**Background**
A group of public health laboratories buys its bench equipment by tender. Staff there still extract nucleic acid from swabs and blood by hand. The group wants a bench-top magnetic particle nucleic acid extractor that works on 96 samples at once. Volume is 500 a year. It is a middle-priced instrument: cost matters, but a lost run costs the laboratory more.

**Goals**
- Hold eight filled microplates, 2 kg in all, and run without an operator.
- Carry the particles to the next plate within 8 s, with no drips into other samples.
- Stir at 120 mm/s or more.
- Warm any of the plates with a surface at 96 °C, ready within 10 minutes from 20 °C.
- Stop all motion within 0.5 s on command. Nothing may sink when the power fails.
- Keep a 200 ml spill away from bearings and electrics.

**Constraints**
- Plates: ANSI SLAS 1 footprint, 127.76 x 85.48 mm; 8 x 12 wells at 9 mm; up to 44 mm high.
- Disposable combs already in stock: a flange of the plate's footprint, 2 mm thick, corner radius 3.2 mm, with 96 closed sleeves reaching 46 mm below it. A comb left in a plate stands 4 mm clear of the plate's top.
- At most 750 mm wide, 680 mm deep, 420 mm high and 32 kg.
- Mains 100 to 240 V, rated power 150 W.
- IEC 61010-1. Users' fingers must be kept from moving parts.
- Indoor bench, 15 to 30 °C, wiped daily with 70 % ethanol.
- The maker assembles and tests in house and has machining, sheet metal and printing. Its suppliers cover castings, coatings, electronics, extrusions, gears, plastics, rubber, springs and stampings.

## Design

**What the comb and the plates ask for**

The comb fixes the principle: magnets enter its sleeves, gather the particles and carry them over, while the liquid stays in its plate. Comb and magnets therefore need separate vertical motions. The comb strokes alone to stir, and both rise together to transfer. The forces are small. The magnet head weighs about 1 kg, and the comb's holder with a comb about 0.7 kg. Alignment, drips and behaviour without power are harder.

**Turn the plates, keep the head still**

Eight plates side by side at 90 mm pitch take 7 x 90 + 86 = 716 mm. That leaves 17 mm a side within 750 mm, and the head would need a long travelling axis that carries wet sleeves over other samples. Moving the row under a fixed head needs nearly twice the length. A turntable avoids both.

With the plates' long sides radial and their centres at 180 mm, the nests stay 9.2 mm apart at their inner corners, and their outer corners lie at 248 mm. The disc is 512 mm across. Turning the plates the other way at the same gap puts those corners at 261 mm.

The loaded table has about 0.14 kg m². Reaching 45°/s in 0.2 s takes 0.14 x 3.9 = 0.55 N m. A size 23 stepper holds 0.55 N m, so driving directly leaves no margin. A 16:128 belt gives 1.55 N m rated. It also makes one motor turn equal one station, so the motor's step error repeats at every plate. Two 6004 bearings carry the spindle. A slotted disc under the pulley confirms each station and marks home.

**Two lifts on one rail**

Ninety-six rods must enter 96 sleeves. With a rail for each lift, any error between the rails would appear at the rod tips. Both carriages therefore run on one size 15 rail, on a 12 mm aluminium column braced by gussets. Dowels locate the joints from the carriages out to rods and comb.

A belt lift would drop without power. A 2 mm lead screw would hold, but 150 mm/s would need 4,500 rpm. The holder gets a 12 mm lead and the head 8 mm, both at 750 rpm at full speed (150 and 100 mm/s).

These screws back-drive, so sprung anti-backlash nuts supply drag. For the head, 10 N x 8/2π is 13 mN m. The nut's two halves, pressed apart with 35 N, resist with 2 x 35 N x 0.1 x 3.5 mm = 25 mN m. The holder's margin is smaller: 21 mN m from 30 N springs, against 13 mN m. Both depend on friction, so every unit is tried with the power off.

Each lift is rated at 52 N. The largest working load is about 32 N. The holder's lift bears it when the head pushes the comb out of its spring fingers with 25 N, on top of the holder's own 7 N.

**Ninety-six magnets that can be wiped**

Each rod is a 4 mm stainless tube, closed at its tip, with a 3 x 25 mm magnet on its floor and a stem bonded in above. With the head on the comb's flange, the magnet lies 1.5 mm above the sleeve's outer tip. At 48,000 rods a year, bar turning suits both pieces. Splitting the rod keeps the bore to 30 mm deep.

**Drops on the way over**

A stainless shield, 73 x 109 mm, swings under the raised comb before the table turns. It covers the well centres and 5 mm around them. Its underside is 9 mm above a 44 mm plate, and 3 mm above a comb left standing in one.

The swinging parts weigh about 0.24 kg. Even with all of that at 139 mm, reaching 90°/s in 0.1 s takes 0.07 N m. A size 14 motor with a 3:1 belt is rated at 0.25 N m there.

**Heat from below, spills from above**

A heater in each nest would need rotating power leads and eight sets of controls. One block under the working station rises 25 mm through the disc instead, so every plate can use it.

Block and hot plate hold about 0.48 kg of aluminium. Warming them by 76 K with 100 W takes 0.48 x 900 x 76 / 100 = 330 s before losses. Four springs let the block yield by 4 mm if the comb presses on the wells. Carrier, block and plate weigh about 11 N; the lift is rated at 60 N, and its 2 mm lead locks by itself.

The block needs a hole in the spill tray. A rubber lip wipes its sides over the whole stroke, and a raised collar guards the spindle. The tray's floor is about 0.18 m², so 200 ml stands 1.1 mm deep, against 3.8 mm at the lip and 6.5 mm at the collar. Rubber strips lead liquid from wall and bowl into the tray. A cover over the power supply and three floor drains deal with splashes that get behind the wall.

**A metal frame inside plastic covers**

A 10 mm aluminium plate carries every mechanism, so the covers carry none of the alignment. It is routed in one setting.

Base, tower and console are moulded in flame-retardant ABS with 4 mm walls and draft. At 500 a year the tools are a real cost. Thermoformed covers need cheaper tools, but the console's bosses and tongue would have to be glued in.

Sheet brackets are laser-cut and bent, which needs no tools of their own. Precise blocks are milled and round parts turned. The disc is painted, the tray anodised and the nests stainless, for daily wiping.

The curved wall behind the table hides the lifts. A fixed mask in its opening leaves two 19 mm slots, through which the arms reach.

**Power, stop and wiring**

At 24 V the heaters take 4.2 A and the motors 1.7 A, within a 6.5 A supply. Together they would draw 160 W from the mains, so the controller holds the heaters to 85 W while the motors run. The STOP key sets a latch that cuts the heater at once, brakes the axes within 0.2 s and cuts the motor drivers after 0.3 s. A one-shot 120 °C cut-out guards against a failed controller.

Bought parts include motors, rail, bearings, belts, supply, sensors and display. Looms run under the tray and up behind the column. Only the heater's leads move, in a slack bow clipped at both ends. The supply and heater plugs cannot be swapped.

**Assembly and service**

Lifts, spindle, heater and console are built on the bench. The first three go onto the chassis, base and feet follow from below, then the table drive, wall, arms and console. Tray, disc, shield and magnet head go on next, the offsets are taught on a gauge plate, and the tower shell closes the unit. Five screws free that shell. Seven release hub cap and disc for cleaning the tray.

**Check against the brief**

- Eight plates, 96 samples: met. The nests are 128.3 x 86 mm, and 2 kg puts 20 N on two bearings rated at about 5 kN each. The given comb: not shown. Its seat leaves about 0.27 mm a side, but the buyer must still supply the sleeves' bore and floor thickness, to check them against the 4 mm rods and their 1 mm end gap. Running without an operator: to be tested.
- Next plate within 8 s: met by calculation. The moves take 4.2 s at full speed, about 5 s with ramps.
- No drips into other samples: to be tested. The shield is flat, without a rim, and parks over the neighbouring plate, where drops could run off it. It needs an upturned rim.
- Stirring: met, 150 mm/s.
- 96 °C within 10 minutes: to be tested; 5.5 minutes before losses, or 0.48 x 900 x 76 / 85 = 390 s with the heaters held to 85 W.
- Stop within 0.5 s: to be tested; designed for 0.3 s.
- Nothing sinks without power: to be tested, as it rests on friction in two nuts.
- 200 ml spill: levels are met on paper; the seals are to be tested. The tray has no drain and must be wiped with the disc off, once the block has cooled, as its middle can't be reached through the nests.
- Size: met without guards, 678 x 607 x 380 mm. The guards still to be designed may add 40 mm in height.
- Mass: 28 kg estimated, with an allowance for guards; to be weighed.
- Mains voltage: met by the supply's input range. Rated power of 150 W: not shown yet. Heaters at their full 100 W with all motors running would miss it by about 10 W; held to 85 W, they leave about 160 - 15 = 145 W. That rests on an estimate of the supply's losses, to be measured on 100 V mains; if it is too low, the 85 W must come down.
- Fingers kept from moving parts: missed. Slots and rods can pinch, and clear guards are still to be designed. Their shape, hinges and gaps have to be worked out within the 40 mm left above the tower. The knob on the wall is a rest for one. Users will open the guard to load plates, so it needs a switch that sets the STOP latch. The 96 °C block can be touched through an empty nest, so a yellow hot-surface label, 50 mm a side, sits on the hub cap, next to all eight nests. The unit must not be run by users before guard and switch are fitted.
- IEC 61010-1: missed as it stands, without those two; to be tested once they are fitted.
- Room at 15 to 30 °C: to be tested. Ethanol wiping: to be tested on the ABS, the acrylic pane, the paint and the label's print. Acrylic can craze in ethanol; if the pane does, it must become glass.
- Cost: not costed; quotes for tools and bought parts are needed before release.

The axes have no encoders. The table's slots reveal a lost step at each station; the lifts only find one when they home. One lost in mid-run could spoil the run, so the controller must be programmed to home both lifts at every plate.

The model still lacks the guards, their switch and the shield's rim.

design.py (build123d, millimetres) builds the pieces and their assembly, and ends with product, the parts list, where each made piece names the folder of its shop programs. Its other words: bodies: what moves as one, the first standing still; joins: how the copies of a body hold; joints: a tree, each at 0 in the pose drawn; stops: copies that meet at the end of a range; couples: gears, screws, belts and cables; springs: their two ends; cables: drawn only; order: each copy with the way it comes from, and how far; show: about six seconds of the product at work; yearly: how many are made in a year; spec: the ratings, loads, sizes and flows of such a product; drives: what moves each axis; tools: tool points with their payload; unit: two parts of one bought reducer or screw. Part 1 of 5:

FILE: design.py
import math
from functools import cache

from build123d import *


# A 96-rod magnetic particle extractor. The origin is on the table's axis, on the bench. Lifts, shield and heater are
# laid out in the frame of the working station: x across the station, y outward through it.
STATION_TURN = 28  # the working station, left of straight back
DECK_Z = 130  # top of the disc
TOP_Z = 380  # top of the tower

SKIN = 4  # wall of the mouldings
COVE = SKIN / 2  # radius of the inside corners between their walls
DRAFT = math.tan(math.radians(1))
FOOT_H, FOOT_SEAT = 20, 5.6
FEET = [(110, -165), (165, 110), (-366, -60), (-150, 200)]
FLOOR_Z = FOOT_H + SKIN
WAIST_Z = 82  # lower edge of band, tower and console
RIM_Z, RIM_IN, RIM_OUT = 135, 259, 270  # the bowl's rim
STEP_R = 235  # the bowl's lower step
RIM_EDGE, STEP_EDGE, PLINTH_EDGE = 4.5, 6, 5.5
SLOPE_Z = (88, 112)  # inside, the bowl widens between these heights
DRAIN_D = 8  # holes in the floor, under the chassis's three pits
TOWER_AT, TOWER_R = (-53, -18), 350  # arc of the tower's back, at its top
TOWER_DRAFT = 0.75  # degrees
TOWER_FLAT = 182.5  # from this bearing on, the arc runs out straight to the console
TOWER_END = 73  # bearing of the tower's right end
END_BEVEL_R, END_BEVEL = 275, 12  # that end is bevelled toward the wall: from this radius in, by so many degrees
PLINTH_R, PLINTH_FRONT, PLINTH_END = 339, -143, 8  # the plinth's arc, front face and set-back at the right end
PORT_BEARING, PORT_W, PORT_Z = 140, 116, 196  # notch for the rear panel
SHUT_OFF = 4  # degrees that the edges of a moulded opening lean, where the mould's halves shut on each other
LIP_SPAN, LIP_H = (78, 168), 8  # lip behind the wall's upper edge
SHELL_FIXINGS, FIXING_Z = (81, 124, 157, 181), 112  # bearings on the tower's arc

# ---- concave wall; neck, ears, stay and side slot are given as angles from the station, to the left
WALL_R, WALL_T, WALL_Z = 261, 1.5, 100
WALL_FIXINGS = (80, 92, 136, 153, 199.5)  # bearings, under the deck
SLOT_HALF, MASK_HALF, SLOT_TOP = 56.5, 37.5, 360  # the head's slot and the tongue that masks it, in mm across the station
SILL_Z, SLOT_START = 132, 9  # the wall runs on under the slot; so much of the slot's ends is cut before rolling
MASK_Z, NECK_HALF, SLIT = 141, 2.6, 2  # the tongue's lower edge, and the neck that it hangs on
EAR_AT, EAR_HALF, EAR_Z = 4.3, 1, 136.5
SIDE_SLOT_END, SIDE_SLOT_Z = -32.5, (175, 193)  # the shield's slot
KNOB_BEARING, KNOB_Z, KNOB_D, KNOB_NECK, KNOB_L, KNOB_STEM, KNOB_EDGE, KNOB_THREAD = 156, 361, 16, 9, 11, 4, 3, 7.2
STAY_HALF, STAY_Z = 6.5, (84.5, 150)  # a stay ties the mask to the motor shelf

# ---- console
FACE_R, FACE_Y, FACE_Z = 462, 271, 160  # the face is a cylinder about a line along x
SEAM = 17  # depth of the console
CONSOLE_LEFT, CONSOLE_RIGHT = -398, -191  # its right edge follows the bowl and is furthest right at FACE_Z
CONSOLE_SWEEP = 43  # how far that edge has run to the left at the top
BEVEL_LEFT, BEVEL_RIGHT, BEVEL_DEEP, BEVEL_TOP = 15, 18, 7.5, 15
LCD_X, LCD_TILT = -307, 19.3
DISH, DISH_FLOOR, DISH_DEEP, VIEW = (130, 36), (98, 22), 6, (79, 17)
PANE = (90, 21, 1.5)
LCD_BOARD, LCD_BEZEL, LCD_HOLES, LCD_DEEP, LCD_POST = (116, 37, 1.6), (97, 27, 7.6), (108, 29), 19.6, 25  # 20 x 2 module
PAD_LEFT, PAD_RIGHT, PAD_Z, PAD_CORNER = -366, (-219, -239), (168, 286), 12  # right: at the bottom and at the top
PAD_DEEP, FILM_T, EMBOSS = 1, 0.28, 1.3
KEY_X, KEY_SPREAD, KEY_Z, ARROW_Z = -294, 35, 218.5, 252.5
KEY_D = {"left": 18, "right": 18, "stop": 22, "start": 22, "up": 38, "down": 38}
ROCKER_GAP, ROCKER_REACH, ROCKER_CORNER = 3, 10, 3
KEYS = {"left": (KEY_X - KEY_SPREAD, ARROW_Z), "right": (KEY_X + KEY_SPREAD, ARROW_Z), "stop": (KEY_X - KEY_SPREAD, KEY_Z),
        "start": (KEY_X + KEY_SPREAD, KEY_Z), "up": (KEY_X, KEY_Z + ROCKER_REACH), "down": (KEY_X, KEY_Z - ROCKER_REACH)}
CONSOLE_BOSS_Y, CONSOLE_POST = -163, 30
CONSOLE_BOSSES = [(x, z) for x in (-370, -240) for z in (120, 245)]
FRAME_X, FRAME_NECK, FRAME_FOOT, FRAME_HEEL, FRAME_NOTCH = (-375, -233), 256, 46, -356, (-258, -112)  # steel frame behind the console
WING_Z, WING_DEEP, WING_TAB, WING_SCREWS = (42, 252), (66, 32), (20, 20), [(10, 44), (10, 58)]  # its side flange, with a foot of its own
TIE_Y, TIE_Z, TIE_POST = 18, 238, 15  # a post ties that flange to the tower's shell
LAP_X, LAP_L, LAP_T = (-390, -244), 6, 1.6  # the console's tongue under the tower's top
FRAME_WINDOW = (KEY_X, 240, 44, 16)  # way for the ribbon

# ---- boards and supply
PCB_T = 1.6
KEY_BOARD, KEY_BOARD_Y, KEY_BOARD_Z = (84, 72), -171, 226  # size, front face, middle
KEY_BOSSES = [(KEY_X, ARROW_Z), (KEY_X - 26, 198), (KEY_X + 26, 198)]
KEY_SOCKETS = {"link": (0, 14), "display": (0, -7.5)}  # on its back
MAIN_BOARD, MAIN_AT, MAIN_HOLES, MAIN_POST = (126, 160), (-313, 148), (114, 148), 12
MOTOR_SOCKETS = {name: (22 * k - 44, -66) for k, name in enumerate(("table", "heater", "shield", "head", "holder"))}
SENSOR_SOCKETS = {name: (-52, 12 * k - 10) for k, name in enumerate(("home", "station", "heater", "shield", "head", "holder"))}
POWER_SOCKETS = {"supply": (52, -10), "heat": (52, 10)}
POWER_NETS = {"supply": ("+24V", "GND"), "heat": ("HEAT", "HEAT_PLUS")}  # pin 1, toward the board's -x, and pin 2
POWER_PITCH, POWER_HOLE = {"supply": 3.96, "heat": 5.5}, {"supply": 1.7, "heat": 1.4}  # JST VH and Molex Mini-Fit Jr.: neither plug fits the other's socket
PROBE_SOCKET, SERIAL_SOCKET, LINK_SOCKET = (52, 28), (52, 42), (0, 68)
SUPPLY, SUPPLY_AT, SUPPLY_HOLES, SUPPLY_SIDE_HOLES = (97, 159, 30), (-305, 0), (77, 117), [(-66, 15), (51, 15)]
COVER_T, COVER_Y, COVER_ROOF = 1, (-82, 100), (44, 7, 5)  # drip cover over the supply and its terminals; roof: width, height over the lid, slope
PANEL_W, PANEL_R, PANEL_TOP = 126, 341, 204
INLET_AT, INLET_CUT, INLET_SCREWS, INLET_DEEP = (-22, 140), (27.5, 47.5), 40, 32  # IEC 60320 C14
SERIAL_AT, SERIAL_CUT, SERIAL_SCREWS = (28, 124), (20, 11.4), 25  # D-sub DE-9
EARTH_AT, TAG_T, TOOTH_WASHER, SPRING_WASHER = (-262, 150), 0.8, (4.3, 8, 0.5), (4.1, 7.6, 0.9)

# ---- chassis
CHASSIS_T, CHASSIS_BOWL, CHASSIS_R, CHASSIS_FRONT, CHASSIS_END = 10, 227, 333, -130, 14
BED_Z = FLOOR_Z + CHASSIS_T
SHEET_T, BRACKET_W = 2, 22  # steel brackets
PILLAR_H = 75

# ---- table
DISC_R, DISC_T, STATIONS, STATION_R = 256, 6, 8, 180
NEST = (128.3, 86)  # takes a 127.76 x 85.48 plate, ANSI SLAS 1
WINDOW_PLAY, WINDOW_CORNER, LEDGE, LEDGE_DEEP = 3.2, 3.2, 14, 3
CLIP_T, CLIP_W, CLIP_UP, CLIP_FLARE, CLIP_LONG, CLIP_SHORT = 1.5, 8, 7.5, (30, 5), 49, 26
CLIP_NOTCH = (9, 10, 2.1)
NEST_SCREWS = [(x, y) for x in (-34, 34) for y in (-50, 50)]
CAP_R, CAP_H, CAP_BEVEL, CAP_SCREW_R, CAP_SCREW_AT = 51, 5.5, 4, 41.5, (22.5, 157.5, 247.5)
LABEL_SIDE, LABEL_T, LABEL_CORNER = 50, 0.2, 3  # the hot-surface label lies on the cap, between its screws
TRAY_T, TRAY_R, TRAY_FLOOR_R, TRAY_POST_R, TRAY_POST_AT = 1.5, 257.5, 249, 215, (75, 165, 255, 345)  # its rim rises at 45 degrees, to beyond the disc's edge
SEAL_T, SEAL_TIP, SEAL_GRIP, BOWL_SEAL_Z = 1, 253.5, 0.3, 127  # rubber strips on wall and bowl, whose lips lie on that rim and lead spills into the tray
COLLAR_D, COLLAR_BORE, COLLAR_BRIM, COLLAR_Z, TRAY_BORE = 50, 40, 62, (102, 117), 49.9
WINDOW_GAP, DAM_FOOT, DAM_T, DAM_H = 3, 6, 1, 3.8  # the heater rises through a window, and a rubber dam's lip wipes its sides
LIP_T, LIP_LAND, LIP_GRIP, LIP_ROOT = 0.85, 0.3, 0.4, 1.2  # the lip's land lies so far inside the block's outline, its root so far outside
SEAL_WASHER, SEAL_FACE, SEAL_SQUEEZE = (4.3, 12, 0.8), (3.8, 12, 1.5), 0.3  # a steel washer with a rubber face seals each of the tray's screws
SMALL_CIRCLIP, LARGE_CIRCLIP = (11.5, 1.1, 1, 2), (47, 2.15, 2, 5)  # DIN 471: groove, its width, thickness, rim
SPINDLE_D, SPINDLE_Z, SPINDLE_SHOULDER, SPINDLE_THREAD = 20, (25, 120.5), 26, 16
MAIN_BEARING, MAIN_BEARING_Z = (20, 42, 12, 27), (33, 70)  # 6004 with C3 play: bore, outside, width, inner ring
SPACER = (20.1, 26)  # between the inner rings: bore, outside
HOUSING_D, HOUSING_FLANGE, HOUSING_SPIGOT, HOUSING_SCREW_R = 56, (88, 8), (52, 4), 36
HUB_D, HUB_FLANGE, HUB_SPIGOT, HUB_RECESS, HUB_SCREW_R = 36, (80, 6), (40, 5), (26, 121), 31
KEY_SIZE, KEY_AT, KEYWAY_DEEP, HUB_KEYWAY = (6, 28), 104, 3.5, 12.8  # DIN 6885
PULLEY_Z, PULLEY_T, PULLEY_GROOVE, PULLEY_RELIEF = 88, 12, (2.1, 0.2), (22, 42, 6)
CHECK_R, CHECK_T, CHECK_SCREW_R, CHECK_BEARINGS = 76, 1, 22, (163, 208)
HTD3 = dict(pitch=3, width=9, back=0.8, land=0.38, tooth=((0.35, 1.15), (0.8, 0.7), (1, 0)))
GT2 = dict(pitch=2, width=6, back=0.38, land=0.25, tooth=((0.3, 0.68), (0.6, 0)))
TABLE_TEETH = (16, 128, 188)  # pinion, pulley, belt: one turn of the motor is one station
TABLE_MOTOR_AT, TABLE_MOTOR_H, SADDLE_T, SADDLE_W, SADDLE_LEG, SADDLE_SCREWS = -30, 43, 3, 62, 36, (100, 36)

# ---- steppers: square, length, screw pitch, pilot, shaft, shaft's length
NEMA23 = (56.4, 41, 47.14, 38.1, 6.35, 21)
NEMA17 = (42.3, 40, 31, 22, 8, 290)
NEMA17_FLAT = (42.3, 20, 31, 22, 8, 40)
NEMA14 = (35, 34, 26, 22, 5, 22)
NUT_FLANGE, NUT_BARREL, NUT_SCREW_R = (22, 3.5), 10.2, 8
NUT_COLLAR, NUT_SPRING, NUT_FOLLOWER, NUT_L = (13, 12), (12.4, 14), (13, 25), 33  # a lift's anti-backlash nut: diameters, and how far under the flange each begins
SENSOR_HOLES, SENSOR_BASE = 19, 3  # slotted optical switch

# ---- lifts
HEAD_RANGE, HOLDER_RANGE = (-68, 82), (-1, 109)
HEAD_LEAD, HOLDER_LEAD = 8, 12
HEAD_PRELOAD, HOLDER_PRELOAD = 35, 30  # N, of the nuts' springs, whose drag stops and holds the lifts when the power is off
COLUMN_HALF, COLUMN_Y, COLUMN_T, COLUMN_TOP = 50, 312, 12, 369
COLUMN_SCREWS, COLUMN_DOWELS, CROWN_SCREWS = (-36, 0, 36), (-18, 18), (-30, 0, 30)
GUSSET_T, GUSSET_TOE, GUSSET_KNEE, GUSSET_TOP, GUSSET_FEET = 6, 242, 274, 95, (252, 296)
SHELF_Z, SHELF_T, CROWN_T, CROWN_HALF, CROWN_Y = 84, 8, 6, 42, 270  # motor shelf and top plate
SCREW_X, SCREW_Y, BUFFER_Y, BUFFER, MID_BUFFER = 26, 284, 280, 15, 25  # lead screws and rubber buffers
TOP_BUFFER, TOP_BUFFER_AT, TAIL_Y, STOP_POST = 10, (46, 305), 311, 10  # a buffer on the holder carriage's tail meets a post on the column
RAIL_Z, RAIL_L, RAIL_PITCH, RAIL_H, BLOCK_W, BLOCK_L, BLOCK_HOLES = 93, 275, 40, 16, 32, 58.8, 25  # size 15
CARRIAGE_Y, CARRIAGE_H, CARRIAGE_BORE, BLOCK_SEAT = 267.5, 36, 7, (0.3, 2)  # seat: room beside the rail's block, and depth of the groove that takes it
DOWEL_D, DOWEL_SLIP, DOWEL_IN = 3, 3.02, 5  # each joint from carriage to rods and comb has two dowels, pressed so far into one piece
SENSOR_WAY = 12  # holes in the column that a sensor's plug passes
YOKE_HALF, YOKE_PLAY, YOKE_LEAD_IN = 41, 0.2, 1  # the head's yoke slides over its carriage
HEAD_CARRIAGE, HOLDER_CARRIAGE = (YOKE_HALF - YOKE_PLAY / 2, 236), (52, 108)  # half width, underside
NUT_ROOM = (14, 11)  # a carriage's notch widens to this for its nut's spring, from so far under its top
FLAG_X, FLAG_T, FLAG_H, FLAG_L, FLAG_HOLE, FLAG_PITCH, FLAG_Y = 32, 0.8, 12, 34, 4.8, 8, 291
SMALL_BEARING = (8, 16, 5, 10.6)  # 688
SEAT_PRESS = 0.01  # how tight the outer rings sit in aluminium
MOUNT_HALF, MOUNT_Y, MOUNT_Z, FIN_T, FIN_TIP = 30, (224, 230), (235, 262), 6, (170, 248)
MOUNT_SCREWS, MOUNT_DOWELS = [(x * s, z) for s in (-1, 1) for x, z in ((17, 256), (22, 243))], [(-10, 248), (10, 248)]
ARM_HALF, ARM_KNEE, ARM_HEEL, ARM_END = 49, 255.5, (232, 249), 297
ARM_FRONT, ARM_SIDE, ARM_CORNER = 7, 4, 5.2  # the yoke is open: its front wall, its splayed sides, its inside corners
ARM_SCREWS, ARM_DOWELS = [(273, 267), (291.5, 254)], [(273, 254), (291.5, 267)]
WELL, WELLS = 9, (8, 12)  # ANSI SLAS 4
HEAD_PLATE, HEAD_SCREWS, HEAD_DOWELS = (72, 108, 5), (189, 207), (180, 216)  # the exchangeable magnet head
COMB_FLANGE, SLEEVE_L, ROD_SHORT = 2, 46, 1  # with the head on the comb's flange, a rod ends so far above its sleeve's tip, whose floor is 0.6 thick
ROD_L = HEAD_PLATE[2] + COMB_FLANGE + SLEEVE_L - ROD_SHORT
ROD_D, ROD_SEAT, ROD_PLAY, MAGNET_D, MAGNET_L = 4, 3, 0.03, 3, 25  # a rod is a shouldered stem, bonded in its seat, and a closed tube round its magnet
TUBE_L, TUBE_FLOOR, TUBE_BORE, TUBE_MOUTH, ROD_PLUG = 30.5, 0.5, 3.1, (3.2, 5.2), (3.18, 4.8)  # mouth and plug: diameter, length
HOLDER_Y, HOLDER_Z, HOLDER_OPENING, HOLDER_NOTCH = (110, 254), (163, 177), 120, (90, 172)
# The comb's flange is 127.76 x 85.48 with corners R3.2 (ANSI SLAS 1). Its sleeves stand it 4 clear of its plate's top
COMB_SEAT_Z, COMB_CORNER, LEAD_IN, LEAF_BAY = 168, 3.2, (3, 30), (91, 94)  # it seats from below; lead-in: height, angle
CHEEK_T, CHEEK_RISE, CHEEK_PEAK = 2, 215, (250, 191)
CHEEK_FRAME_SCREWS, CHEEK_CARRIAGE_SCREWS = [(y, 170) for y in (152, 180, 208)], [(273, 115), (290, 115), (273, 137)]
CHEEK_FRAME_DOWELS, CHEEK_CARRIAGE_DOWELS = [(y, 170) for y in (124, 236)], [(281.5, 113), (290, 138)]
DOWEL_SLOT = (4, 3.05)  # a cheek takes the second dowel of each pair in a slot that points at the first
LEAF_T, LEAF_L, LEAF_FINGER, LEAF_X, LEAF_SCREW_X = 0.3, 84, 8, 43.6, 48.5
LEAF_CATCH, LEAF_FLARE = (41, 164.6), (6.6, 37)  # a finger's apex; length and angle of its lead-in

# ---- drip shield, drawn where it covers the station and then swung aside
PIVOT, SHIELD_POSE, SHIELD_SWING = (75, 297), 40, (-4, 56)
SHIELD, SHIELD_T, SHIELD_ARM_Z, SHIELD_ARM_T = (73, 109), 2, 182, 6
SHIELD_BAR, SHIELD_NECK, SHIELD_EYE, SHIELD_SCREWS = (-12, 62, 241, 10), 12, 9, (0, 26)  # bar: tip, elbow, y, width
SHIELD_TEETH, SHIELD_MOTOR_AT, SHIELD_BELT_Z, SHIELD_TAKE_UP = (16, 48, 100), -33, 96.5, 4
SHIELD_PLATE_T, SHIELD_POSTS = 6, [(66, 266.5), (160, 235), (119, 289)]
SHIELD_PLATE = [(58.5, 261), (163, 225), (174, 246), (126, 298), (88, 316), (58.5, 316)]
BARREL_D, BARREL_SPIGOT, BARREL_TOP, BARREL_SCREW_R = 32, 20, 172, 13
STOP_BORE, STOP_Z = 20, (181, 186)  # a collar on the barrel; the ends of its window stop the arm
SHAFT_END_Z, SHAFT_HEAD, SHAFT_PILOT, SHAFT_SCREW_R, SHAFT_THREAD = 86, 17, (5, 2), 5.8, 7
VANE_R, VANE_DROP, VANE_PARKED = 25, 21, -45

# ---- heater
HEATER_STROKE, HEATER_LEAD, FLOAT = 25, 2, 4
BRIDGE, BRIDGE_POST, BRIDGE_SCREWS = (84, 50, 3), 12, (68, 30)
MOTOR_PIT, MOTOR_PIT_Y = (48, 90), 165  # it leaves room for the motor's plug and a finger
CARRIER, CARRIER_Z = (132, 104, 6), 54
GUIDE_X, GUIDE_D, GUIDE_SPIGOT, GUIDE_COLLAR, GUIDE_TOP = 52, 12, 10, 16, 93
GUIDE_PLAY = 0.08  # of a rod in its bush; the warm carrier grows between the two fixed rods
BUSH = (12, 18, 20, 24, 3)  # bore, outside, length, flange, its thickness
FLOAT_POSTS, FLOAT_L, FLOAT_STOPS, SPRING = (40, 84), 30, [(-22, -14), (22, 14)], (9, 0.9, 28)  # spring: outside, wire, free length
INSULATOR_T, HOT_PLATE, INSULATOR_SCREWS = 6, (56, 100, 10), (-20, 20)
FLOAT_HOLE = 6.4  # the hot insulator grows between the four shoulder screws that it slides on
CARTRIDGE, CARTRIDGE_Y, CARTRIDGE_SET_X, CUTOUT_Y, CUTOUT_SCREWS, PROBE_Y = (6, 50), 14, 10, 27, 24, -27
BLOCK, BLOCK_CORNER, CUP, BLOCK_SCREWS, BLOCK_SCREW_DEEP = (74, 110, 15), 6, (6.8, 3.4), (-45, 45), 9  # 90 degree cups for the wells' tips
SET_RELIEF = (7, 1)  # pockets in the block's underside clear the cartridges' set screws, whichever way round it lies
SKIRT_T, SKIRT_H = 2, 16  # the block's skirt stays in the dam's lip over the whole stroke
HEATER_FLAG_AT, HEATER_CLIPS = (-45, 147), [(-46, 204), (-118, 178)]

# ---- looms
LOOM_R, LOOM_BEARING, LOOM_Z, LOOM_D = 238, 172, 48, 12  # the main loom runs round under the wall
TABLE_CLIP_AT, TABLE_CLIP_D, HEATER_CLIP_D = (-190, -48), 8, 5
LEAD_CLIP_D, LEAD_CLIPS = 3, [(-30, 339, 90), (-32.5, 243, 180)]  # behind the column: x, z, turn

PITCH = {2.5: 0.45, 3: 0.5, 4: 0.7, 5: 0.8, 6: 1}
CLEAR = {2.5: 2.9, 3: 3.4, 4: 4.5, 5: 5.5, 6: 6.6}
CLINCH = {3: 4.2, 4: 5.4}  # holes for self-clinching nuts
HEX_NUT = {2.5: (5, 2), 4: (7, 3.2)}  # ISO 4032: across flats, height
LOW, HIGH = (Align.CENTER, Align.CENTER, Align.MIN), (Align.CENTER, Align.CENTER, Align.MAX)
UP, DOWN, FRONT, BACK, LEFT, RIGHT = Rot(0, 0, 0), Rot(180, 0, 0), Rot(90, 0, 0), Rot(-90, 0, 0), Rot(0, -90, 0), Rot(0, 90, 0)
STATION = Rot(0, 0, STATION_TURN)


# ================================================================ helpers
def polar(r, angle, about=(0, 0)):
    return about[0] + r * math.cos(math.radians(angle)), about[1] + r * math.sin(math.radians(angle))


def ring(r, count, first=0, about=(0, 0)):
    return [polar(r, first + 360 * k / count, about) for k in range(count)]


def corners(w, h, about=(0, 0)):
    return [(about[0] + x * w / 2, about[1] + y * h / 2) for x in (-1, 1) for y in (-1, 1)]


def on(points, z, way=UP):
    return [Pos(x, y, z) * way for x, y in points]


def within(frames, places):
    return [frame * place for frame in (frames if isinstance(frames, list) else [frames]) for place in places]


def along(places, distance):
    return [place * Pos(0, 0, distance) for place in places]


def level(z):
    return Plane.XY.offset(z)


def facing(y):
    """The plane at y as seen from the front: x to the right, z up."""
    return Plane.XZ.offset(-y)


def radial(angle, r, z, about=(0, 0)):
    """An upright plane at radius r whose normal points outward."""
    return Plane((*polar(r, angle, about), z), x_dir=(*polar(1, angle + 90), 0), z_dir=(*polar(1, angle), 0))


def drill(places, d, depth):
    with Locations(*places):
        Cylinder(d / 2, depth, align=HIGH, mode=Mode.SUBTRACT)


def tap(places, m, depth):
    """A blind thread, with its core hole three pitches deeper."""
    drill(places, m, depth)
    drill(places, m - PITCH[m], depth + 3 * PITCH[m])


def dowel_hole(places, d, depth, point=118):
    """Reamed, and ending in the drill's point."""
    drill(places, d, depth)
    with Locations(*along(places, -depth)):
        Cone(0, d / 2, d / 2 / math.tan(math.radians(point / 2)), align=HIGH, mode=Mode.SUBTRACT)


def countersink(places, m, depth):
    """For ISO 10642 screws."""
    with Locations(*places):
        CounterSinkHole(CLEAR[m] / 2, 1.12 * m, depth, 90)


def far_side(places, t):
    """The same holes, seen from the other face of a sheet."""
    return [place * Pos(0, 0, -t) * DOWN for place in places]


def turned(points):
    """A solid of revolution about z, from its half section (r, z)."""
    with BuildPart() as solid:
        with BuildSketch(Plane.XZ):
            Polygon(*points, align=None)
        revolve(axis=Axis.Z)
    return solid.part


def fold(path, t, r=None, plane=Plane.XZ):
    """The section of a strip of thickness t that is bent along path, its middle line, with inside radius r."""
    r, path = r or t, [Vector(*p) for p in path]
    ways = [(b - a).normalized() for a, b in zip(path, path[1:])]
    normals = [Vector(-w.Y, w.X) for w in (ways[0], *ways, ways[-1])]
    mitres = [(a + b) / (1 + a.dot(b)) * t / 2 for a, b in zip(normals, normals[1:])]
    with BuildSketch(plane) as section:
        Polygon(*[p - m for p, m in zip(path, mitres)], *[p + m for p, m in zip(path, mitres)][::-1], align=None)
        for k in range(1, len(path) - 1):
            inward = mitres[k] * math.copysign(1, ways[k - 1].cross(ways[k]).Z)
            fillet(section.vertices().sort_by_distance(path[k] + inward)[0], r)
            fillet(section.vertices().sort_by_distance(path[k] - inward)[0], r + t)
    return section.sketch


def belt_layout(form, teeth):
    """Pitch radii, distance of the axes, slant of the runs and their length."""
    r1, r2 = (n * form["pitch"] / math.tau for n in teeth[:2])
    span = teeth[2] * form["pitch"] / 2
    for _ in range(40):
        slant = math.asin((r1 - r2) / span)
        span += (teeth[2] * form["pitch"] - 2 * span * math.cos(slant) - math.pi * (r1 + r2) - 2 * slant * (r1 - r2)) / 2
    return r1, r2, span, slant, span * math.cos(slant)


def belt_phases(form, teeth):
    """The angles at which a tooth of the belt lies in each pulley."""
    r1, r2, _, slant, run = belt_layout(form, teeth)
    half = form["pitch"] / 2
    return 90 - math.degrees(slant - half / r1), 90 - math.degrees(slant + (half - run) % form["pitch"] / r2)


# ================================================================ layout
def tower_r(z):
    return TOWER_R + math.tan(math.radians(TOWER_DRAFT)) * (TOP_Z - z)


def face_y(z, depth=0):
    return FACE_Y - math.sqrt((FACE_R - depth) ** 2 - (z - FACE_Z) ** 2)


def face_plane(x, tilt):
    """The plane that touches the console's face where this leans back by tilt."""
    return Plane((x, *polar(FACE_R, 180 - tilt, (FACE_Y, FACE_Z))), x_dir=(1, 0, 0), z_dir=(0, *polar(1, 180 - tilt)))


def seam_y(z):
    return face_y(z, SEAM) if z > FACE_Z else face_y(FACE_Z, SEAM) - DRAFT * (FACE_Z - z)


DISC_Z, TRAY_Z, PULLEY_TOP = DECK_Z - DISC_T, BED_Z + PILLAR_H, PULLEY_Z + PULLEY_T
NESTS = [Rot(0, 0, 360 * k / STATIONS) * Pos(STATION_R, 0, 0) for k in range(STATIONS)]
CENTRE = (0, STATION_R)  # the middle of the working station
GRID = [((i - (WELLS[0] - 1) / 2) * WELL, STATION_R + (j - (WELLS[1] - 1) / 2) * WELL) for i in range(WELLS[0]) for j in range(WELLS[1])]
TABLE_PHASES, SHIELD_PHASES = belt_phases(HTD3, TABLE_TEETH), belt_phases(GT2, SHIELD_TEETH)
TABLE_BEARING = TABLE_MOTOR_AT - (TABLE_MOTOR_AT + TABLE_PHASES[1]) % (360 / TABLE_TEETH[1])
TABLE_DRIVE = Pos(*polar(belt_layout(HTD3, TABLE_TEETH)[2], TABLE_BEARING), BED_Z) * Rot(0, 0, TABLE_BEARING + 180)  # x points at the table's axis
SHIELD_MOTOR_XY = polar(belt_layout(GT2, SHIELD_TEETH)[2], SHIELD_MOTOR_AT, PIVOT)
SHIELD_DRIVE = Pos(*SHIELD_MOTOR_XY, 0) * Rot(0, 0, SHIELD_MOTOR_AT + 180)  # x points at the pivot
SHIELD_PLATE_TOP = TRAY_Z + SHIELD_PLATE_T
SWUNG = STATION * Pos(*PIVOT, 0) * Rot(0, 0, SHIELD_POSE)
ELBOW = (SHIELD_BAR[1] - PIVOT[0], SHIELD_BAR[2] - PIVOT[1])
NECK_BEARING = math.degrees(math.atan2(ELBOW[1], ELBOW[0]))
SHIELD_FLAT_AT = SHIELD_MOTOR_AT + 180 + SHIELD_PHASES[1] - SHIELD_POSE  # the flat on the shaft, under the pulley's set screw
BLOCK_Y, COLUMN_MID, SHELF_TOP = COLUMN_Y - RAIL_H, COLUMN_Y + COLUMN_T / 2, SHELF_Z + SHELF_T
LEAD_SCREWS = {"head": (-SCREW_X, SCREW_Y), "holder": (SCREW_X, SCREW_Y)}
CARRIAGES = {"head": HEAD_CARRIAGE, "holder": HOLDER_CARRIAGE}
CARRIAGE_TOP = {name: z + CARRIAGE_H for name, (_, z) in CARRIAGES.items()}
HEAD_Z = MOUNT_Z[0] - HEAD_PLATE[2]
BRIDGE_Z, CARRIER_TOP = BED_Z + BRIDGE_POST, CARRIER_Z + CARRIER[2]
HOT_Z = CARRIER_TOP + FLOAT_L
BLOCK_Z = HOT_Z + HOT_PLATE[2]
GUIDES = [(s * GUIDE_X, STATION_R) for s in (-1, 1)]
FRAME_Y = CONSOLE_BOSS_Y + CONSOLE_POST
PIT_AT = [(0, MOTOR_PIT_Y), *[(x, y - 2) for x, y in LEAD_SCREWS.values()]]
LCD_PLANE = face_plane(LCD_X, LCD_TILT)
LCD_SEAT = LCD_PLANE.offset(-LCD_DEEP - PCB_T - LCD_POST)
MAIN_PLANE = Plane((MAIN_AT[0], FRAME_Y + SHEET_T + MAIN_POST, MAIN_AT[1]), x_dir=(-1, 0, 0), z_dir=(0, 1, 0))
KEY_PLANE = Plane((KEY_X, KEY_BOARD_Y + PCB_T, KEY_BOARD_Z), x_dir=(1, 0, 0), z_dir=(0, -1, 0))
PANEL = Pos(*TOWER_AT, BED_Z) * Rot(0, 0, PORT_BEARING)  # x points outward
WALL_BRACKETS = [Pos(*polar(WALL_R + WALL_T, a), BED_Z) * Rot(0, 0, a) for a in WALL_FIXINGS]
SHELL_BRACKETS = [Pos(*polar(tower_r(FIXING_Z) - SKIN - 0.2, a, TOWER_AT), BED_Z) * Rot(0, 0, a) for a in SHELL_FIXINGS]
SENSOR_BRACKETS = [Pos(*polar(CHECK_R + reach, a), BED_Z) * Rot(0, 0, a) for a, reach in zip(CHECK_BEARINGS, (8, 4))]
CHECK_H = PULLEY_Z - CHECK_T / 2 - BED_Z

# middle lines of the bent pieces
HALF = SHEET_T / 2
WALL_BRACKET_PATH = [(-22, HALF), (HALF, HALF), (HALF, FIXING_Z + 8 - BED_Z)]
SHELL_BRACKET_PATH = [(-43, HALF), (-20, HALF), (-20, 54), (-HALF, 68), (-HALF, FIXING_Z + 8 - BED_Z)]
SENSOR_BRACKET_PATH = [(24, HALF), (HALF, HALF), (HALF, CHECK_H + 14.5)]
PANEL_PATH = [(PANEL_R - 38, HALF), (PANEL_R - 15, HALF), (PANEL_R - 15, 55), (PANEL_R - HALF, 69), (PANEL_R - HALF, PANEL_TOP - BED_Z)]
SADDLE_PATH = [(s * x, z) for s, run in ((-1, 1), (1, -1)) for x, z in
               [(SADDLE_SCREWS[0] / 2 + 8, SADDLE_T / 2), (SADDLE_LEG, SADDLE_T / 2), (SADDLE_LEG, TABLE_MOTOR_H + SADDLE_T / 2)][::run]]
FRAME_TIP = LCD_SEAT.from_local_coords((0, LCD_HOLES[1] / 2 + 6, -HALF))
FRAME_PATH = [(FRAME_Y + FRAME_FOOT, BED_Z + HALF), (FRAME_Y + HALF, BED_Z + HALF),
              (FRAME_Y + HALF, FRAME_TIP.Z - (FRAME_TIP.Y - FRAME_Y - HALF) / math.tan(math.radians(LCD_TILT))), (FRAME_TIP.Y, FRAME_TIP.Z)]
WING_TURN, TIE_OUT = TOWER_FLAT - 180, HALF + TIE_POST + SKIN + 0.1  # the flange lies parallel to the tower's side, so far inside its skin
WING = (Pos(*TOWER_AT) * Rot(0, 0, WING_TURN) * Pos(TIE_OUT - tower_r(TIE_Z), 0))  # x points inward, y backward
WING *= Pos(0, (FRAME_Y + HALF - WING.position.Y) / math.cos(math.radians(WING_TURN)))
WING_PATH = [polar(10, -WING_TURN), (0, 0), (0, WING_DEEP[0])]
WING_TAB_PATH = [(0, WING_Z[0]), (0, BED_Z + HALF), (WING_TAB[1], BED_Z + HALF)]
COVER_KNEE = (SUPPLY[0] / 2 + COVER_T / 2, SUPPLY[2] + COVER_ROOF[1])
COVER_PATH = [(COVER_KNEE[0], 3), COVER_KNEE, polar(COVER_ROOF[0], 180 - COVER_ROOF[2], COVER_KNEE)]
FLAG_PATH = [(FLAG_HOLE + 3.8, FLAG_T / 2), (0, FLAG_T / 2), (0, FLAG_H)]
VANE_PATH = [(-6, -FLAG_T / 2), (VANE_R, -FLAG_T / 2), (VANE_R, -VANE_DROP)]
LEAF_PATH = [(HOLDER_CARRIAGE[0], HOLDER_Z[1] + LEAF_T / 2), (LEAF_X, HOLDER_Z[1] + LEAF_T / 2), (LEAF_X, LEAF_CATCH[1] + LEAF_X - LEAF_CATCH[0]),
             LEAF_CATCH, polar(LEAF_FLARE[0], LEAF_FLARE[1] - 90, LEAF_CATCH)]
CLIP_PATH = [(3 * CLIP_T, -CLIP_T / 2), (CLIP_T / 2, -CLIP_T / 2), (CLIP_T / 2, CLIP_UP), polar(CLIP_FLARE[1], 90 - CLIP_FLARE[0], (CLIP_T / 2, CLIP_UP))]

# places of holes and screws: z points out of the work, from the face under the head
WALL_FOOT, SHELL_FOOT, SENSOR_FOOT = ([(x, y) for y in (-5.5, 5.5)] for x in (-14, -35, 16))
PANEL_FOOT = [(PANEL_R - 30, y) for y in (-45, 45)]
FRAME_FEET = (on([(x, FRAME_Y + FRAME_FOOT - 8) for x in (FRAME_HEEL + 14, (FRAME_HEEL + FRAME_NOTCH[0]) / 2, FRAME_NOTCH[0] - 14)], BED_Z + SHEET_T)
              + within(WING, on(WING_SCREWS, BED_Z + SHEET_T)))
TIE = WING * Pos(-HALF, TIE_Y, TIE_Z) * LEFT
COVER_HOLES = [Pos(SUPPLY[0] / 2, y, z) * RIGHT for y, z in SUPPLY_SIDE_HOLES]
SADDLE_FEET = corners(SADDLE_SCREWS[1], SADDLE_SCREWS[0])
BRACKET_SCREWS = (within(WALL_BRACKETS, on(WALL_FOOT, SHEET_T)) + within(SHELL_BRACKETS, on(SHELL_FOOT, SHEET_T))
                  + within(SENSOR_BRACKETS, on(SENSOR_FOOT, SHEET_T)) + within(PANEL, on(PANEL_FOOT, SHEET_T)))
WALL_SCREWS = [radial(a, WALL_R, FIXING_Z).location * DOWN for a in WALL_FIXINGS]
EAR_SCREWS = [radial(90 + s * EAR_AT, WALL_R, EAR_Z).location * DOWN for s in (-1, 1)]
STAY_SCREWS = [radial(90 + s * EAR_AT, WALL_R + WALL_T, SHELF_Z + SHELF_T / 2).location * DOWN for s in (-1, 1)]
KNOB_PLACE = radial(KNOB_BEARING, WALL_R - 0.04, KNOB_Z).location * DOWN
SHELL_SCREWS = [radial(a, tower_r(FIXING_Z), FIXING_Z, TOWER_AT).location for a in SHELL_FIXINGS] + along([TIE], TIE_OUT - HALF)
PILLARS = on([polar(TRAY_POST_R, a) for a in TRAY_POST_AT], BED_Z) + within(STATION, on(SHIELD_POSTS, BED_Z))
CAP_SCREWS = [polar(CAP_SCREW_R, a) for a in CAP_SCREW_AT]
HUB_SCREWS, HUB_DOWEL, CHECK_SCREWS, HOUSING_SCREWS = ring(HUB_SCREW_R, 4, 45), [(0, HUB_SCREW_R)], ring(CHECK_SCREW_R, 3, 60), ring(HOUSING_SCREW_R, 4, 45)
COLUMN_FOOT, COLUMN_PINS = [(x, COLUMN_MID) for x in COLUMN_SCREWS], [(x, COLUMN_MID) for x in COLUMN_DOWELS]
GUSSET_FOOT = [(s * (COLUMN_HALF + GUSSET_T / 2), y) for s in (-1, 1) for y in GUSSET_FEET]
GUSSET_TO_COLUMN, GUSSET_TO_SHELF = [(COLUMN_MID - 1, z) for z in (56, 76)], [(y, SHELF_Z + SHELF_T / 2) for y in (SCREW_Y, COLUMN_Y - 5)]
RAIL_SCREWS = [Pos(0, COLUMN_Y, RAIL_Z + RAIL_L / 2 + k * RAIL_PITCH) * FRONT for k in range(-3, 4)]
CROWN_AT = [(x, COLUMN_MID) for x in CROWN_SCREWS]
LIFT_MOTOR_SCREWS = [p for at in LEAD_SCREWS.values() for p in corners(NEMA17[2], NEMA17[2], at)]
BLOCK_SCREWS_AT = {name: [Pos(x, CARRIAGE_Y, z) * FRONT for x, z in corners(BLOCK_HOLES, BLOCK_HOLES, (0, low + CARRIAGE_H / 2))] for name, (_, low) in CARRIAGES.items()}
NUT_SCREWS = {name: ring(NUT_SCREW_R, 4, 180, at)[:3] for name, at in LEAD_SCREWS.items()}
FLAGS = {"head": Pos(FLAG_X, FLAG_Y, CARRIAGE_TOP["head"]), "holder": Pos(-FLAG_X, FLAG_Y, CARRIAGE_TOP["holder"]) * Rot(0, 0, 180),
         "heater": Pos(*HEATER_FLAG_AT, CARRIER_Z) * Rot(0, 180, 0)}
FLAG_SCREWS = {name: within(FLAGS[name], on([(FLAG_HOLE, k * FLAG_PITCH) for k in used], 0)) for name, used in
               (("head", (-1.5, -0.5)), ("holder", (0.5, 1.5)), ("heater", (-1.5, 1.5)))}
SENSORS = {"station": SENSOR_BRACKETS[0] * Pos(0, 0, CHECK_H) * LEFT, "home": SENSOR_BRACKETS[1] * Pos(0, 0, CHECK_H) * LEFT,
           "head": STATION * Pos(FLAG_X, COLUMN_Y, CARRIAGE_TOP["head"] + HEAD_RANGE[1] + FLAG_H - 4) * FRONT * Rot(0, 0, 180),
           "holder": STATION * Pos(-FLAG_X, COLUMN_Y, CARRIAGE_TOP["holder"] + HOLDER_RANGE[1] + FLAG_H - 4) * FRONT,
           "heater": STATION * Pos(*HEATER_FLAG_AT, BED_Z) * Rot(0, 0, 180),
           "shield": STATION * Pos(*polar(VANE_R, VANE_PARKED, PIVOT), BED_Z + LCD_POST) * Rot(0, 0, VANE_PARKED + 180)}
SENSOR_EARS = {name: within(place, on([(-SENSOR_HOLES / 2, 0), (SENSOR_HOLES / 2, 0)], 0)) for name, place in SENSORS.items()}
SENSOR_WAYS = [place * Pos(4.5, 14, 0) for place in (SENSORS["head"], SENSORS["holder"])]  # their leads pass through the column
HOLDER_STOP = Pos(TOP_BUFFER_AT[0], COLUMN_Y, CARRIAGE_TOP["holder"] + HOLDER_RANGE[1] + TOP_BUFFER + HEX_NUT[4][0] / 2) * FRONT
HEAD_SCREW_AT, HEAD_DOWEL_AT = ([(0, y) for y in row] for row in (HEAD_SCREWS, HEAD_DOWELS))
BARREL_SCREWS, SHAFT_SCREWS = ring(BARREL_SCREW_R, 3, 90), ring(SHAFT_SCREW_R, 2, NECK_BEARING)
SHIELD_HOLES = [(x - PIVOT[0], ELBOW[1]) for x in SHIELD_SCREWS]
SHIELD_MOTOR_SCREWS = within(SHIELD_DRIVE, on(corners(NEMA14[2], NEMA14[2]), TRAY_Z, DOWN))
LEAF_HOLES = [(LEAF_SCREW_X, s * (LEAF_L - LEAF_FINGER) / 2) for s in (-1, 1)]  # one over each finger
LEAVES = [Pos(*CENTRE, 0) * Rot(0, 0, a) for a in (0, 180)]
BRIDGE_FEET, HEATER_MOTOR_SCREWS, HEATER_NUT_SCREWS = corners(*BRIDGE_SCREWS, CENTRE), corners(NEMA17[2], NEMA17[2], CENTRE), ring(NUT_SCREW_R, 4, 0, CENTRE)
FLOAT_AT, FLOAT_STOP_AT = corners(*FLOAT_POSTS, CENTRE), [(x, STATION_R + y) for x, y in FLOAT_STOPS]
INSULATOR_AT, BLOCK_SCREW_AT = [(x, STATION_R) for x in INSULATOR_SCREWS], [(0, STATION_R + y) for y in BLOCK_SCREWS]
CUTOUT_AT, PROBE_AT = (0, STATION_R + CUTOUT_Y), (0, STATION_R + PROBE_Y)
CUTOUT_EARS = ring(CUTOUT_SCREWS / 2, 2, 0, CUTOUT_AT)
CARTRIDGE_Z = HOT_Z + 4
CARTRIDGE_SETS = [(CARTRIDGE_SET_X, STATION_R + s * CARTRIDGE_Y) for s in (-1, 1)]
SET_RELIEF_AT = corners(2 * CARTRIDGE_SET_X, 2 * CARTRIDGE_Y, CENTRE)
INLET, SERIAL = (Plane((PANEL_R, y, z - BED_Z), x_dir=(0, 1, 0), z_dir=(1, 0, 0)).location for y, z in (INLET_AT, SERIAL_AT))
INLET_EARS, SERIAL_EARS = within(INLET, on(ring(INLET_SCREWS / 2, 2), 0)), within(SERIAL, on(ring(SERIAL_SCREWS / 2, 2), 0))
CONSOLE_FIXINGS = [Pos(x, FRAME_Y + SHEET_T, z) * BACK for x, z in CONSOLE_BOSSES]
MAIN_FIXINGS = within(MAIN_PLANE.location, on(corners(*MAIN_HOLES), -MAIN_POST))
LCD_FIXINGS = within(LCD_SEAT.location, on(corners(*LCD_HOLES), 0))
LOOM_CLIPS = [Pos(*polar(LOOM_R - LOOM_D, LOOM_BEARING), BED_Z) * Rot(0, 0, LOOM_BEARING), Pos(*TABLE_CLIP_AT, BED_Z) * Rot(0, 0, 90)]
LEAD_CLIP_AT = [Pos(x, COLUMN_Y + COLUMN_T, z) * BACK * Rot(0, 0, turn) for x, z, turn in LEAD_CLIPS]
HEATER_CLIP_AT = [Pos(*HEATER_CLIPS[0], CARRIER_TOP) * Rot(0, 0, 90), Pos(*HEATER_CLIPS[1], BED_Z) * Rot(0, 0, 90)]


def both_sides(points, half):
    """Places on a left and a right face, from (y, z)."""
    return [Pos(s * half, y, z) * way for s, way in ((-1, LEFT), (1, RIGHT)) for y, z in points]


# ================================================================ base
def tower_plan(z, r, front, end, corner, bevel=0):
    """Plan of the tower's back and ends, filled in to the table's axis: arc of radius r, front face at y, right end set back by end and bevelled by an angle."""
    outward, start = Vector(*polar(1, TOWER_END)), Vector(*polar(end, TOWER_END + 90))
    reach = (Vector(*TOWER_AT) - start).dot(outward)
    tip = start + outward * (reach + math.sqrt(r ** 2 - (Vector(*TOWER_AT) - start).length ** 2 + reach ** 2))
    tangent = polar(r, TOWER_FLAT, TOWER_AT)
    nose = (tangent[0] + (tangent[1] - front) * math.tan(math.radians(TOWER_FLAT)), front)
    crease, facet = start + outward * END_BEVEL_R, Vector(*polar(1, TOWER_END - bevel))
    inner = crease + facet * (front - crease.Y) / facet.Y
    with BuildSketch(level(z)) as plan:
        with BuildLine():
            ThreePointArc(tip, polar(r, 130, TOWER_AT), tangent)
            Polyline(tangent, nose, inner, *([crease] if bevel else []), tip)
        make_face()
        fillet([plan.vertices().sort_by_distance(p)[0] for p in (tip, nose)], corner)
    return plan.sketch


def tower_body(z0, z1, r, front, end, corner, lean, bevel=0):
    """A drafted prism on the tower's plan, which is given at z0; it grows upward by lean degrees."""
    with BuildPart() as body:
        extrude(tower_plan(z0, r, front, end, corner, bevel), amount=z1 - z0, dir=(0, 0, 1))
        draft(body.faces().filter_by(lambda f: abs(f.normal_at().Z) < 0.01), level(z0), -lean)
    return body.part


def under_tower(grow):
    """The sector in which the bowl has no rim, because tower and console stand there."""
    edge, shift = CONSOLE_RIGHT + 1 + grow, polar(grow + 4.5, TOWER_END - 90)
    with BuildPart() as sector:
        with BuildSketch(level(WAIST_Z - 1)):
            Polygon(shift, polar(450, TOWER_END, shift), (-450, 450), (-450, -320), (edge, -320), (edge, -60), align=None)
        extrude(amount=RIM_Z - WAIST_Z + 2, taper=-1)
    return sector.part


STEP_TOP = STEP_R + 2 * DRAFT * (WAIST_Z - FOOT_H)


def plinth():
    """With the ledge that closes the tower from below."""
    with BuildPart() as body:
        add(tower_body(FOOT_H, WAIST_Z, PLINTH_R, PLINTH_FRONT, PLINTH_END, 6, 2))
        add(tower_body(WAIST_Z, WAIST_Z + SKIN, tower_r(WAIST_Z) - SKIN - 0.6, seam_y(WAIST_Z) + 0.6, 2.5, 3, -2))
        fillet(body.faces().filter_by(Plane.XY).sort_by(Axis.Z)[1].inner_wires()[0].edges(), COVE)
        fillet(body.edges().group_by(Axis.Z)[0], PLINTH_EDGE)
    return body.part


def base_outside():
    with BuildPart() as outside:
        with BuildSketch(Plane.XZ) as band:
            Polygon((0, WAIST_Z), (RIM_OUT + 0.7, WAIST_Z), (RIM_OUT - 0.3, RIM_Z), (0, RIM_Z), align=None)
            fillet(band.vertices().group_by(Axis.Y)[-1].sort_by(Axis.X)[-1], RIM_EDGE)
        revolve(axis=Axis.Z)
        add(under_tower(0), mode=Mode.SUBTRACT)
        with BuildSketch(Plane.XZ) as step:
            Polygon((0, FOOT_H), (STEP_R, FOOT_H), (STEP_TOP, WAIST_Z), (0, WAIST_Z), align=None)
            fillet(step.vertices().group_by(Axis.Y)[0].sort_by(Axis.X)[-1], STEP_EDGE)
        revolve(axis=Axis.Z)
        add(plinth())
    return outside.part


def base_room():
    inner = STEP_R - SKIN
    foot, knee, shoulder = (inner, FLOOR_Z), (inner + 3.2, SLOPE_Z[0]), (RIM_IN - 0.5, SLOPE_Z[1])
    with BuildPart() as bowl:
        with BuildSketch(Plane.XZ) as section:
            Polygon((0, FLOOR_Z), foot, knee, shoulder, (RIM_IN, RIM_Z - 1), (RIM_IN + 1, RIM_Z), (0, RIM_Z), align=None)
            for corner, radius in ((foot, COVE), (knee, COVE + SKIN), (shoulder, COVE)):
                fillet(section.vertices().sort_by_distance(corner)[0], radius)
        revolve(axis=Axis.Z)
    with BuildPart() as mouth:  # a bevel keeps the wall even behind the ledge's rounded root
        add(tower_body(WAIST_Z, WAIST_Z + SKIN, PLINTH_R - SKIN + 1, PLINTH_FRONT + SKIN - 1, PLINTH_END + SKIN - 1, 3, 45))
        add(under_tower(-1), mode=Mode.INTERSECT)
    with BuildPart() as room:
        add(tower_body(FLOOR_Z, WAIST_Z + SKIN, PLINTH_R - SKIN, PLINTH_FRONT + SKIN, PLINTH_END + SKIN, 3, 2))
        fillet(room.edges().group_by(Axis.Z)[0], COVE)
        add([bowl.part, mouth.part])
    return room.part


def rim_groove():
    """The hollow between the bowl and its band, with a round root."""
    inner, outer = RIM_IN + 3.5, RIM_OUT - 3.8
    root, knee, shoulder = RIM_Z - SKIN - 1, (STEP_TOP + 0.3, SLOPE_Z[0] - 1.6), (RIM_IN + 3.2, SLOPE_Z[1] - 1.8)
    with BuildPart() as groove:
        with BuildSketch(Plane.XZ) as section:
            with BuildLine():
                Polyline((inner, root), shoulder, knee, (STEP_TOP, WAIST_Z), (STEP_TOP, WAIST_Z - 1), (RIM_OUT - 2.8, WAIST_Z - 1), (outer, root))
                ThreePointArc((outer, root), ((inner + outer) / 2, root + 0.9 * COVE), (inner, root))
            make_face()
            for corner, radius in ((knee, COVE), (shoulder, COVE + SKIN)):
                fillet(section.vertices().sort_by_distance(corner)[0], radius)
        revolve(axis=Axis.Z)
        add(under_tower(SKIN - 1), mode=Mode.SUBTRACT)
    return groove.part

def make_base(drilled=True):
    with BuildPart() as base:
        add(base_outside())
        add(base_room(), mode=Mode.SUBTRACT)
        add(rim_groove(), mode=Mode.SUBTRACT)
        if drilled:
            drill(on(FEET, FLOOR_Z), CLEAR[6], SKIN)
            drill(on(corners(*SUPPLY_HOLES, SUPPLY_AT), FLOOR_Z), 8, SKIN)  # the supply's screws come out through these
            drill(within(STATION, on(PIT_AT, FLOOR_Z)), DRAIN_D, SKIN)
    return base.part


# ================================================================ tower
def before_seam(gap=0):
    """All that lies in front of the seam between console and tower."""
    z0, z1 = WAIST_Z - 50, TOP_Z + 50
    with BuildPart() as front:
        with BuildSketch(Plane.YZ.offset(-460)):
            with BuildLine():
                ThreePointArc(*[(seam_y(z) + gap, z) for z in (FACE_Z, TOP_Z - 100, z1)])
                Polyline((seam_y(z1) + gap, z1), (-300, z1), (-300, z0), (seam_y(z0) + gap, z0), (seam_y(FACE_Z) + gap, FACE_Z))
            make_face()
        extrude(amount=560)
    return front.part


def shell_body(wall=0):
    grown = tower_r(WAIST_Z) - TOWER_R
    return tower_body(WAIST_Z, TOP_Z - wall, tower_r(WAIST_Z) - wall, -230, wall - grown, 9 - wall, -TOWER_DRAFT, END_BEVEL)


def shell_room():
    with BuildPart() as room:
        add(shell_body(SKIN))
        fillet(room.edges().group_by(Axis.Z)[-1], COVE)
    return room.part


def shell_hollow():
    """The round hollow that the concave wall closes."""
    top, back = TOP_Z - SKIN, WALL_R + WALL_T + 0.3
    return turned([(0, WAIST_Z), (back + 0.55 * DRAFT * (top - WAIST_Z), WAIST_Z), (back, top), (0, top)])


def port_notch():
    high = PORT_Z - WAIST_Z
    narrow = PORT_W / 2 - high * math.tan(math.radians(SHUT_OFF))
    with BuildPart() as notch:
        with BuildSketch(radial(PORT_BEARING, TOWER_R - 30, WAIST_Z, TOWER_AT)) as outline:
            Polygon((-PORT_W / 2, 0), (PORT_W / 2, 0), (narrow, high), (-narrow, high), align=None)
            fillet(outline.vertices().group_by(Axis.Y)[-1], 6)
        extrude(amount=50)
    return notch.part


def wall_lip():
    back, top = WALL_R + WALL_T + 0.2, TOP_Z - SKIN
    with BuildPart() as lip:
        with BuildSketch(Plane((0, 0, 0), x_dir=(*polar(1, LIP_SPAN[0]), 0), z_dir=(*polar(1, LIP_SPAN[0] - 90), 0))):
            Polygon((back, top), (back + 1, top - LIP_H), (back + 2.2, top - LIP_H), (back + 2.5, top), align=None)
        revolve(axis=Axis.Z, revolution_arc=LIP_SPAN[1] - LIP_SPAN[0])
    return lip.part


def make_tower_shell(drilled=True):
    top = TOP_Z - SKIN
    with BuildPart() as shell:
        add(shell_body())
        fillet(shell.edges().group_by(Axis.Z)[-1], 2)
        add(shell_room(), mode=Mode.SUBTRACT)
        add(shell_hollow(), mode=Mode.SUBTRACT)
        add(turned([(0, top), (WALL_R, top), (WALL_R + 0.1, TOP_Z - 1), (WALL_R + 1.1, TOP_Z), (0, TOP_Z)]), mode=Mode.SUBTRACT)
        add(before_seam(0.3), mode=Mode.SUBTRACT)
        add(port_notch(), mode=Mode.SUBTRACT)
        add(wall_lip())
        if drilled:
            drill(along(SHELL_SCREWS, 1), CLEAR[4], SKIN + 2)
    return shell.part


def arc_band(r, t, a0, a1, z0, z1):
    """A piece of a cylinder's wall, between two angles from the station and two heights."""
    with BuildPart() as band:
        with BuildSketch(Plane((0, 0, z0), x_dir=(*polar(1, 90 + a0), 0), z_dir=(*polar(1, a0), 0))):
            with Locations((r, 0)):
                Rectangle(t, z1 - z0, align=Align.MIN)
        revolve(axis=Axis.Z, revolution_arc=a1 - a0)
    return band.part


def wall_front(z):
    """The angle at which the wall meets the console."""
    return 90 - STATION_TURN + math.degrees(math.asin(-(seam_y(z) + 0.6) / (WALL_R + WALL_T)))


WALL_TOP, SEAL_JOINT = TOP_Z - SKIN - 0.2, TOWER_END - 90 - STATION_TURN
WALL_END = SEAL_JOINT + END_BEVEL * (END_BEVEL_R - WALL_R) / WALL_R  # where the tower's bevel meets it
HEAD_SLOTS, BRIDGED_Z = [(-SLOT_HALF, -MASK_HALF), (MASK_HALF, SLOT_HALF)], (SILL_Z + SLOT_START, SLOT_TOP - SLOT_START)
IN_SLOT = math.degrees(math.asin((SLOT_HALF - 1) / WALL_R))  # the openings beside the head's slots run into them
WALL_OPENINGS = [(-IN_SLOT, -NECK_HALF, SLOT_TOP - SLIT, SLOT_TOP), (NECK_HALF, IN_SLOT, SLOT_TOP - SLIT, SLOT_TOP),  # from, to, low, high
                 (-IN_SLOT, -EAR_AT - EAR_HALF, SILL_Z, MASK_Z), (EAR_HALF - EAR_AT, EAR_AT - EAR_HALF, SILL_Z, MASK_Z), (EAR_AT + EAR_HALF, IN_SLOT, SILL_Z, MASK_Z),
                 (SIDE_SLOT_END, -IN_SLOT, *SIDE_SLOT_Z)]
WALL_HOLES = [(a - 90 - STATION_TURN, FIXING_Z, CLEAR[4]) for a in WALL_FIXINGS] + [(KNOB_BEARING - 90 - STATION_TURN, KNOB_Z, CLEAR[3])] + [
    (s * EAR_AT, EAR_Z, CLEAR[3]) for s in (-1, 1)]


def make_wall(bridged=False):
    """It is rolled with both head slots bridged, so that it bends evenly, and the bridges are then milled out.
    Sill and top band hold its halves together, and the mask stands on the sill by its two ears."""
    runs = [(SILL_Z, BRIDGED_Z[0]), (BRIDGED_Z[1], SLOT_TOP)] if bridged else [(SILL_Z, SLOT_TOP)]
    with BuildPart() as wall:
        add(arc_band(WALL_R, WALL_T, WALL_END, 110, WALL_Z, WALL_TOP))
        heights = [WALL_Z - 4 + k * (WALL_TOP - WALL_Z + 8) / 14 for k in range(15)]
        add(Solid.make_loft([Wire.make_polygon([(*polar(r, 90 + a), z) for r, a in ((230, wall_front(z)), (300, wall_front(z)), (300, 115), (230, 115))])
                             for z in heights]), mode=Mode.SUBTRACT)
        with BuildSketch(facing(WALL_R + 2 * WALL_T)):
            for low, high in runs:
                with Locations(*[(left, low) for left, _ in HEAD_SLOTS]):
                    Rectangle(SLOT_HALF - MASK_HALF, high - low, align=Align.MIN)
        extrude(amount=15, mode=Mode.SUBTRACT)
        for opening in WALL_OPENINGS:
            add(arc_band(WALL_R - 1, WALL_T + 2, *opening), mode=Mode.SUBTRACT)
        for a, z, d in WALL_HOLES:
            drill([radial(90 + a, WALL_R + WALL_T + 1, z).location], d, WALL_T + 2)
    return wall.part


def make_mask_stay():
    with BuildPart() as stay:
        add(arc_band(WALL_R + WALL_T, WALL_T, -STAY_HALF, STAY_HALF, *STAY_Z))
        drill(along(STAY_SCREWS, 1), CLEAR[3], WALL_T + 2)
        drill(EAR_SCREWS, CLINCH[3], 3 * WALL_T)
    return stay.part


def make_knob():
    """A rest for the head guard, which isn't fitted."""
    with BuildPart() as knob:
        add(turned([(0, 0), (KNOB_NECK / 2, 0), (KNOB_NECK / 2, KNOB_STEM), (KNOB_D / 2, KNOB_STEM), (KNOB_D / 2, KNOB_L), (0, KNOB_L)]))
        fillet(knob.edges().group_by(Axis.Z)[-1], KNOB_EDGE)
        tap([DOWN], 3, KNOB_THREAD)
    return knob.part


# ================================================================ console
def console_right(z):
    return CONSOLE_RIGHT - CONSOLE_SWEEP * ((z - FACE_Z) / (TOP_Z - FACE_Z)) ** 2
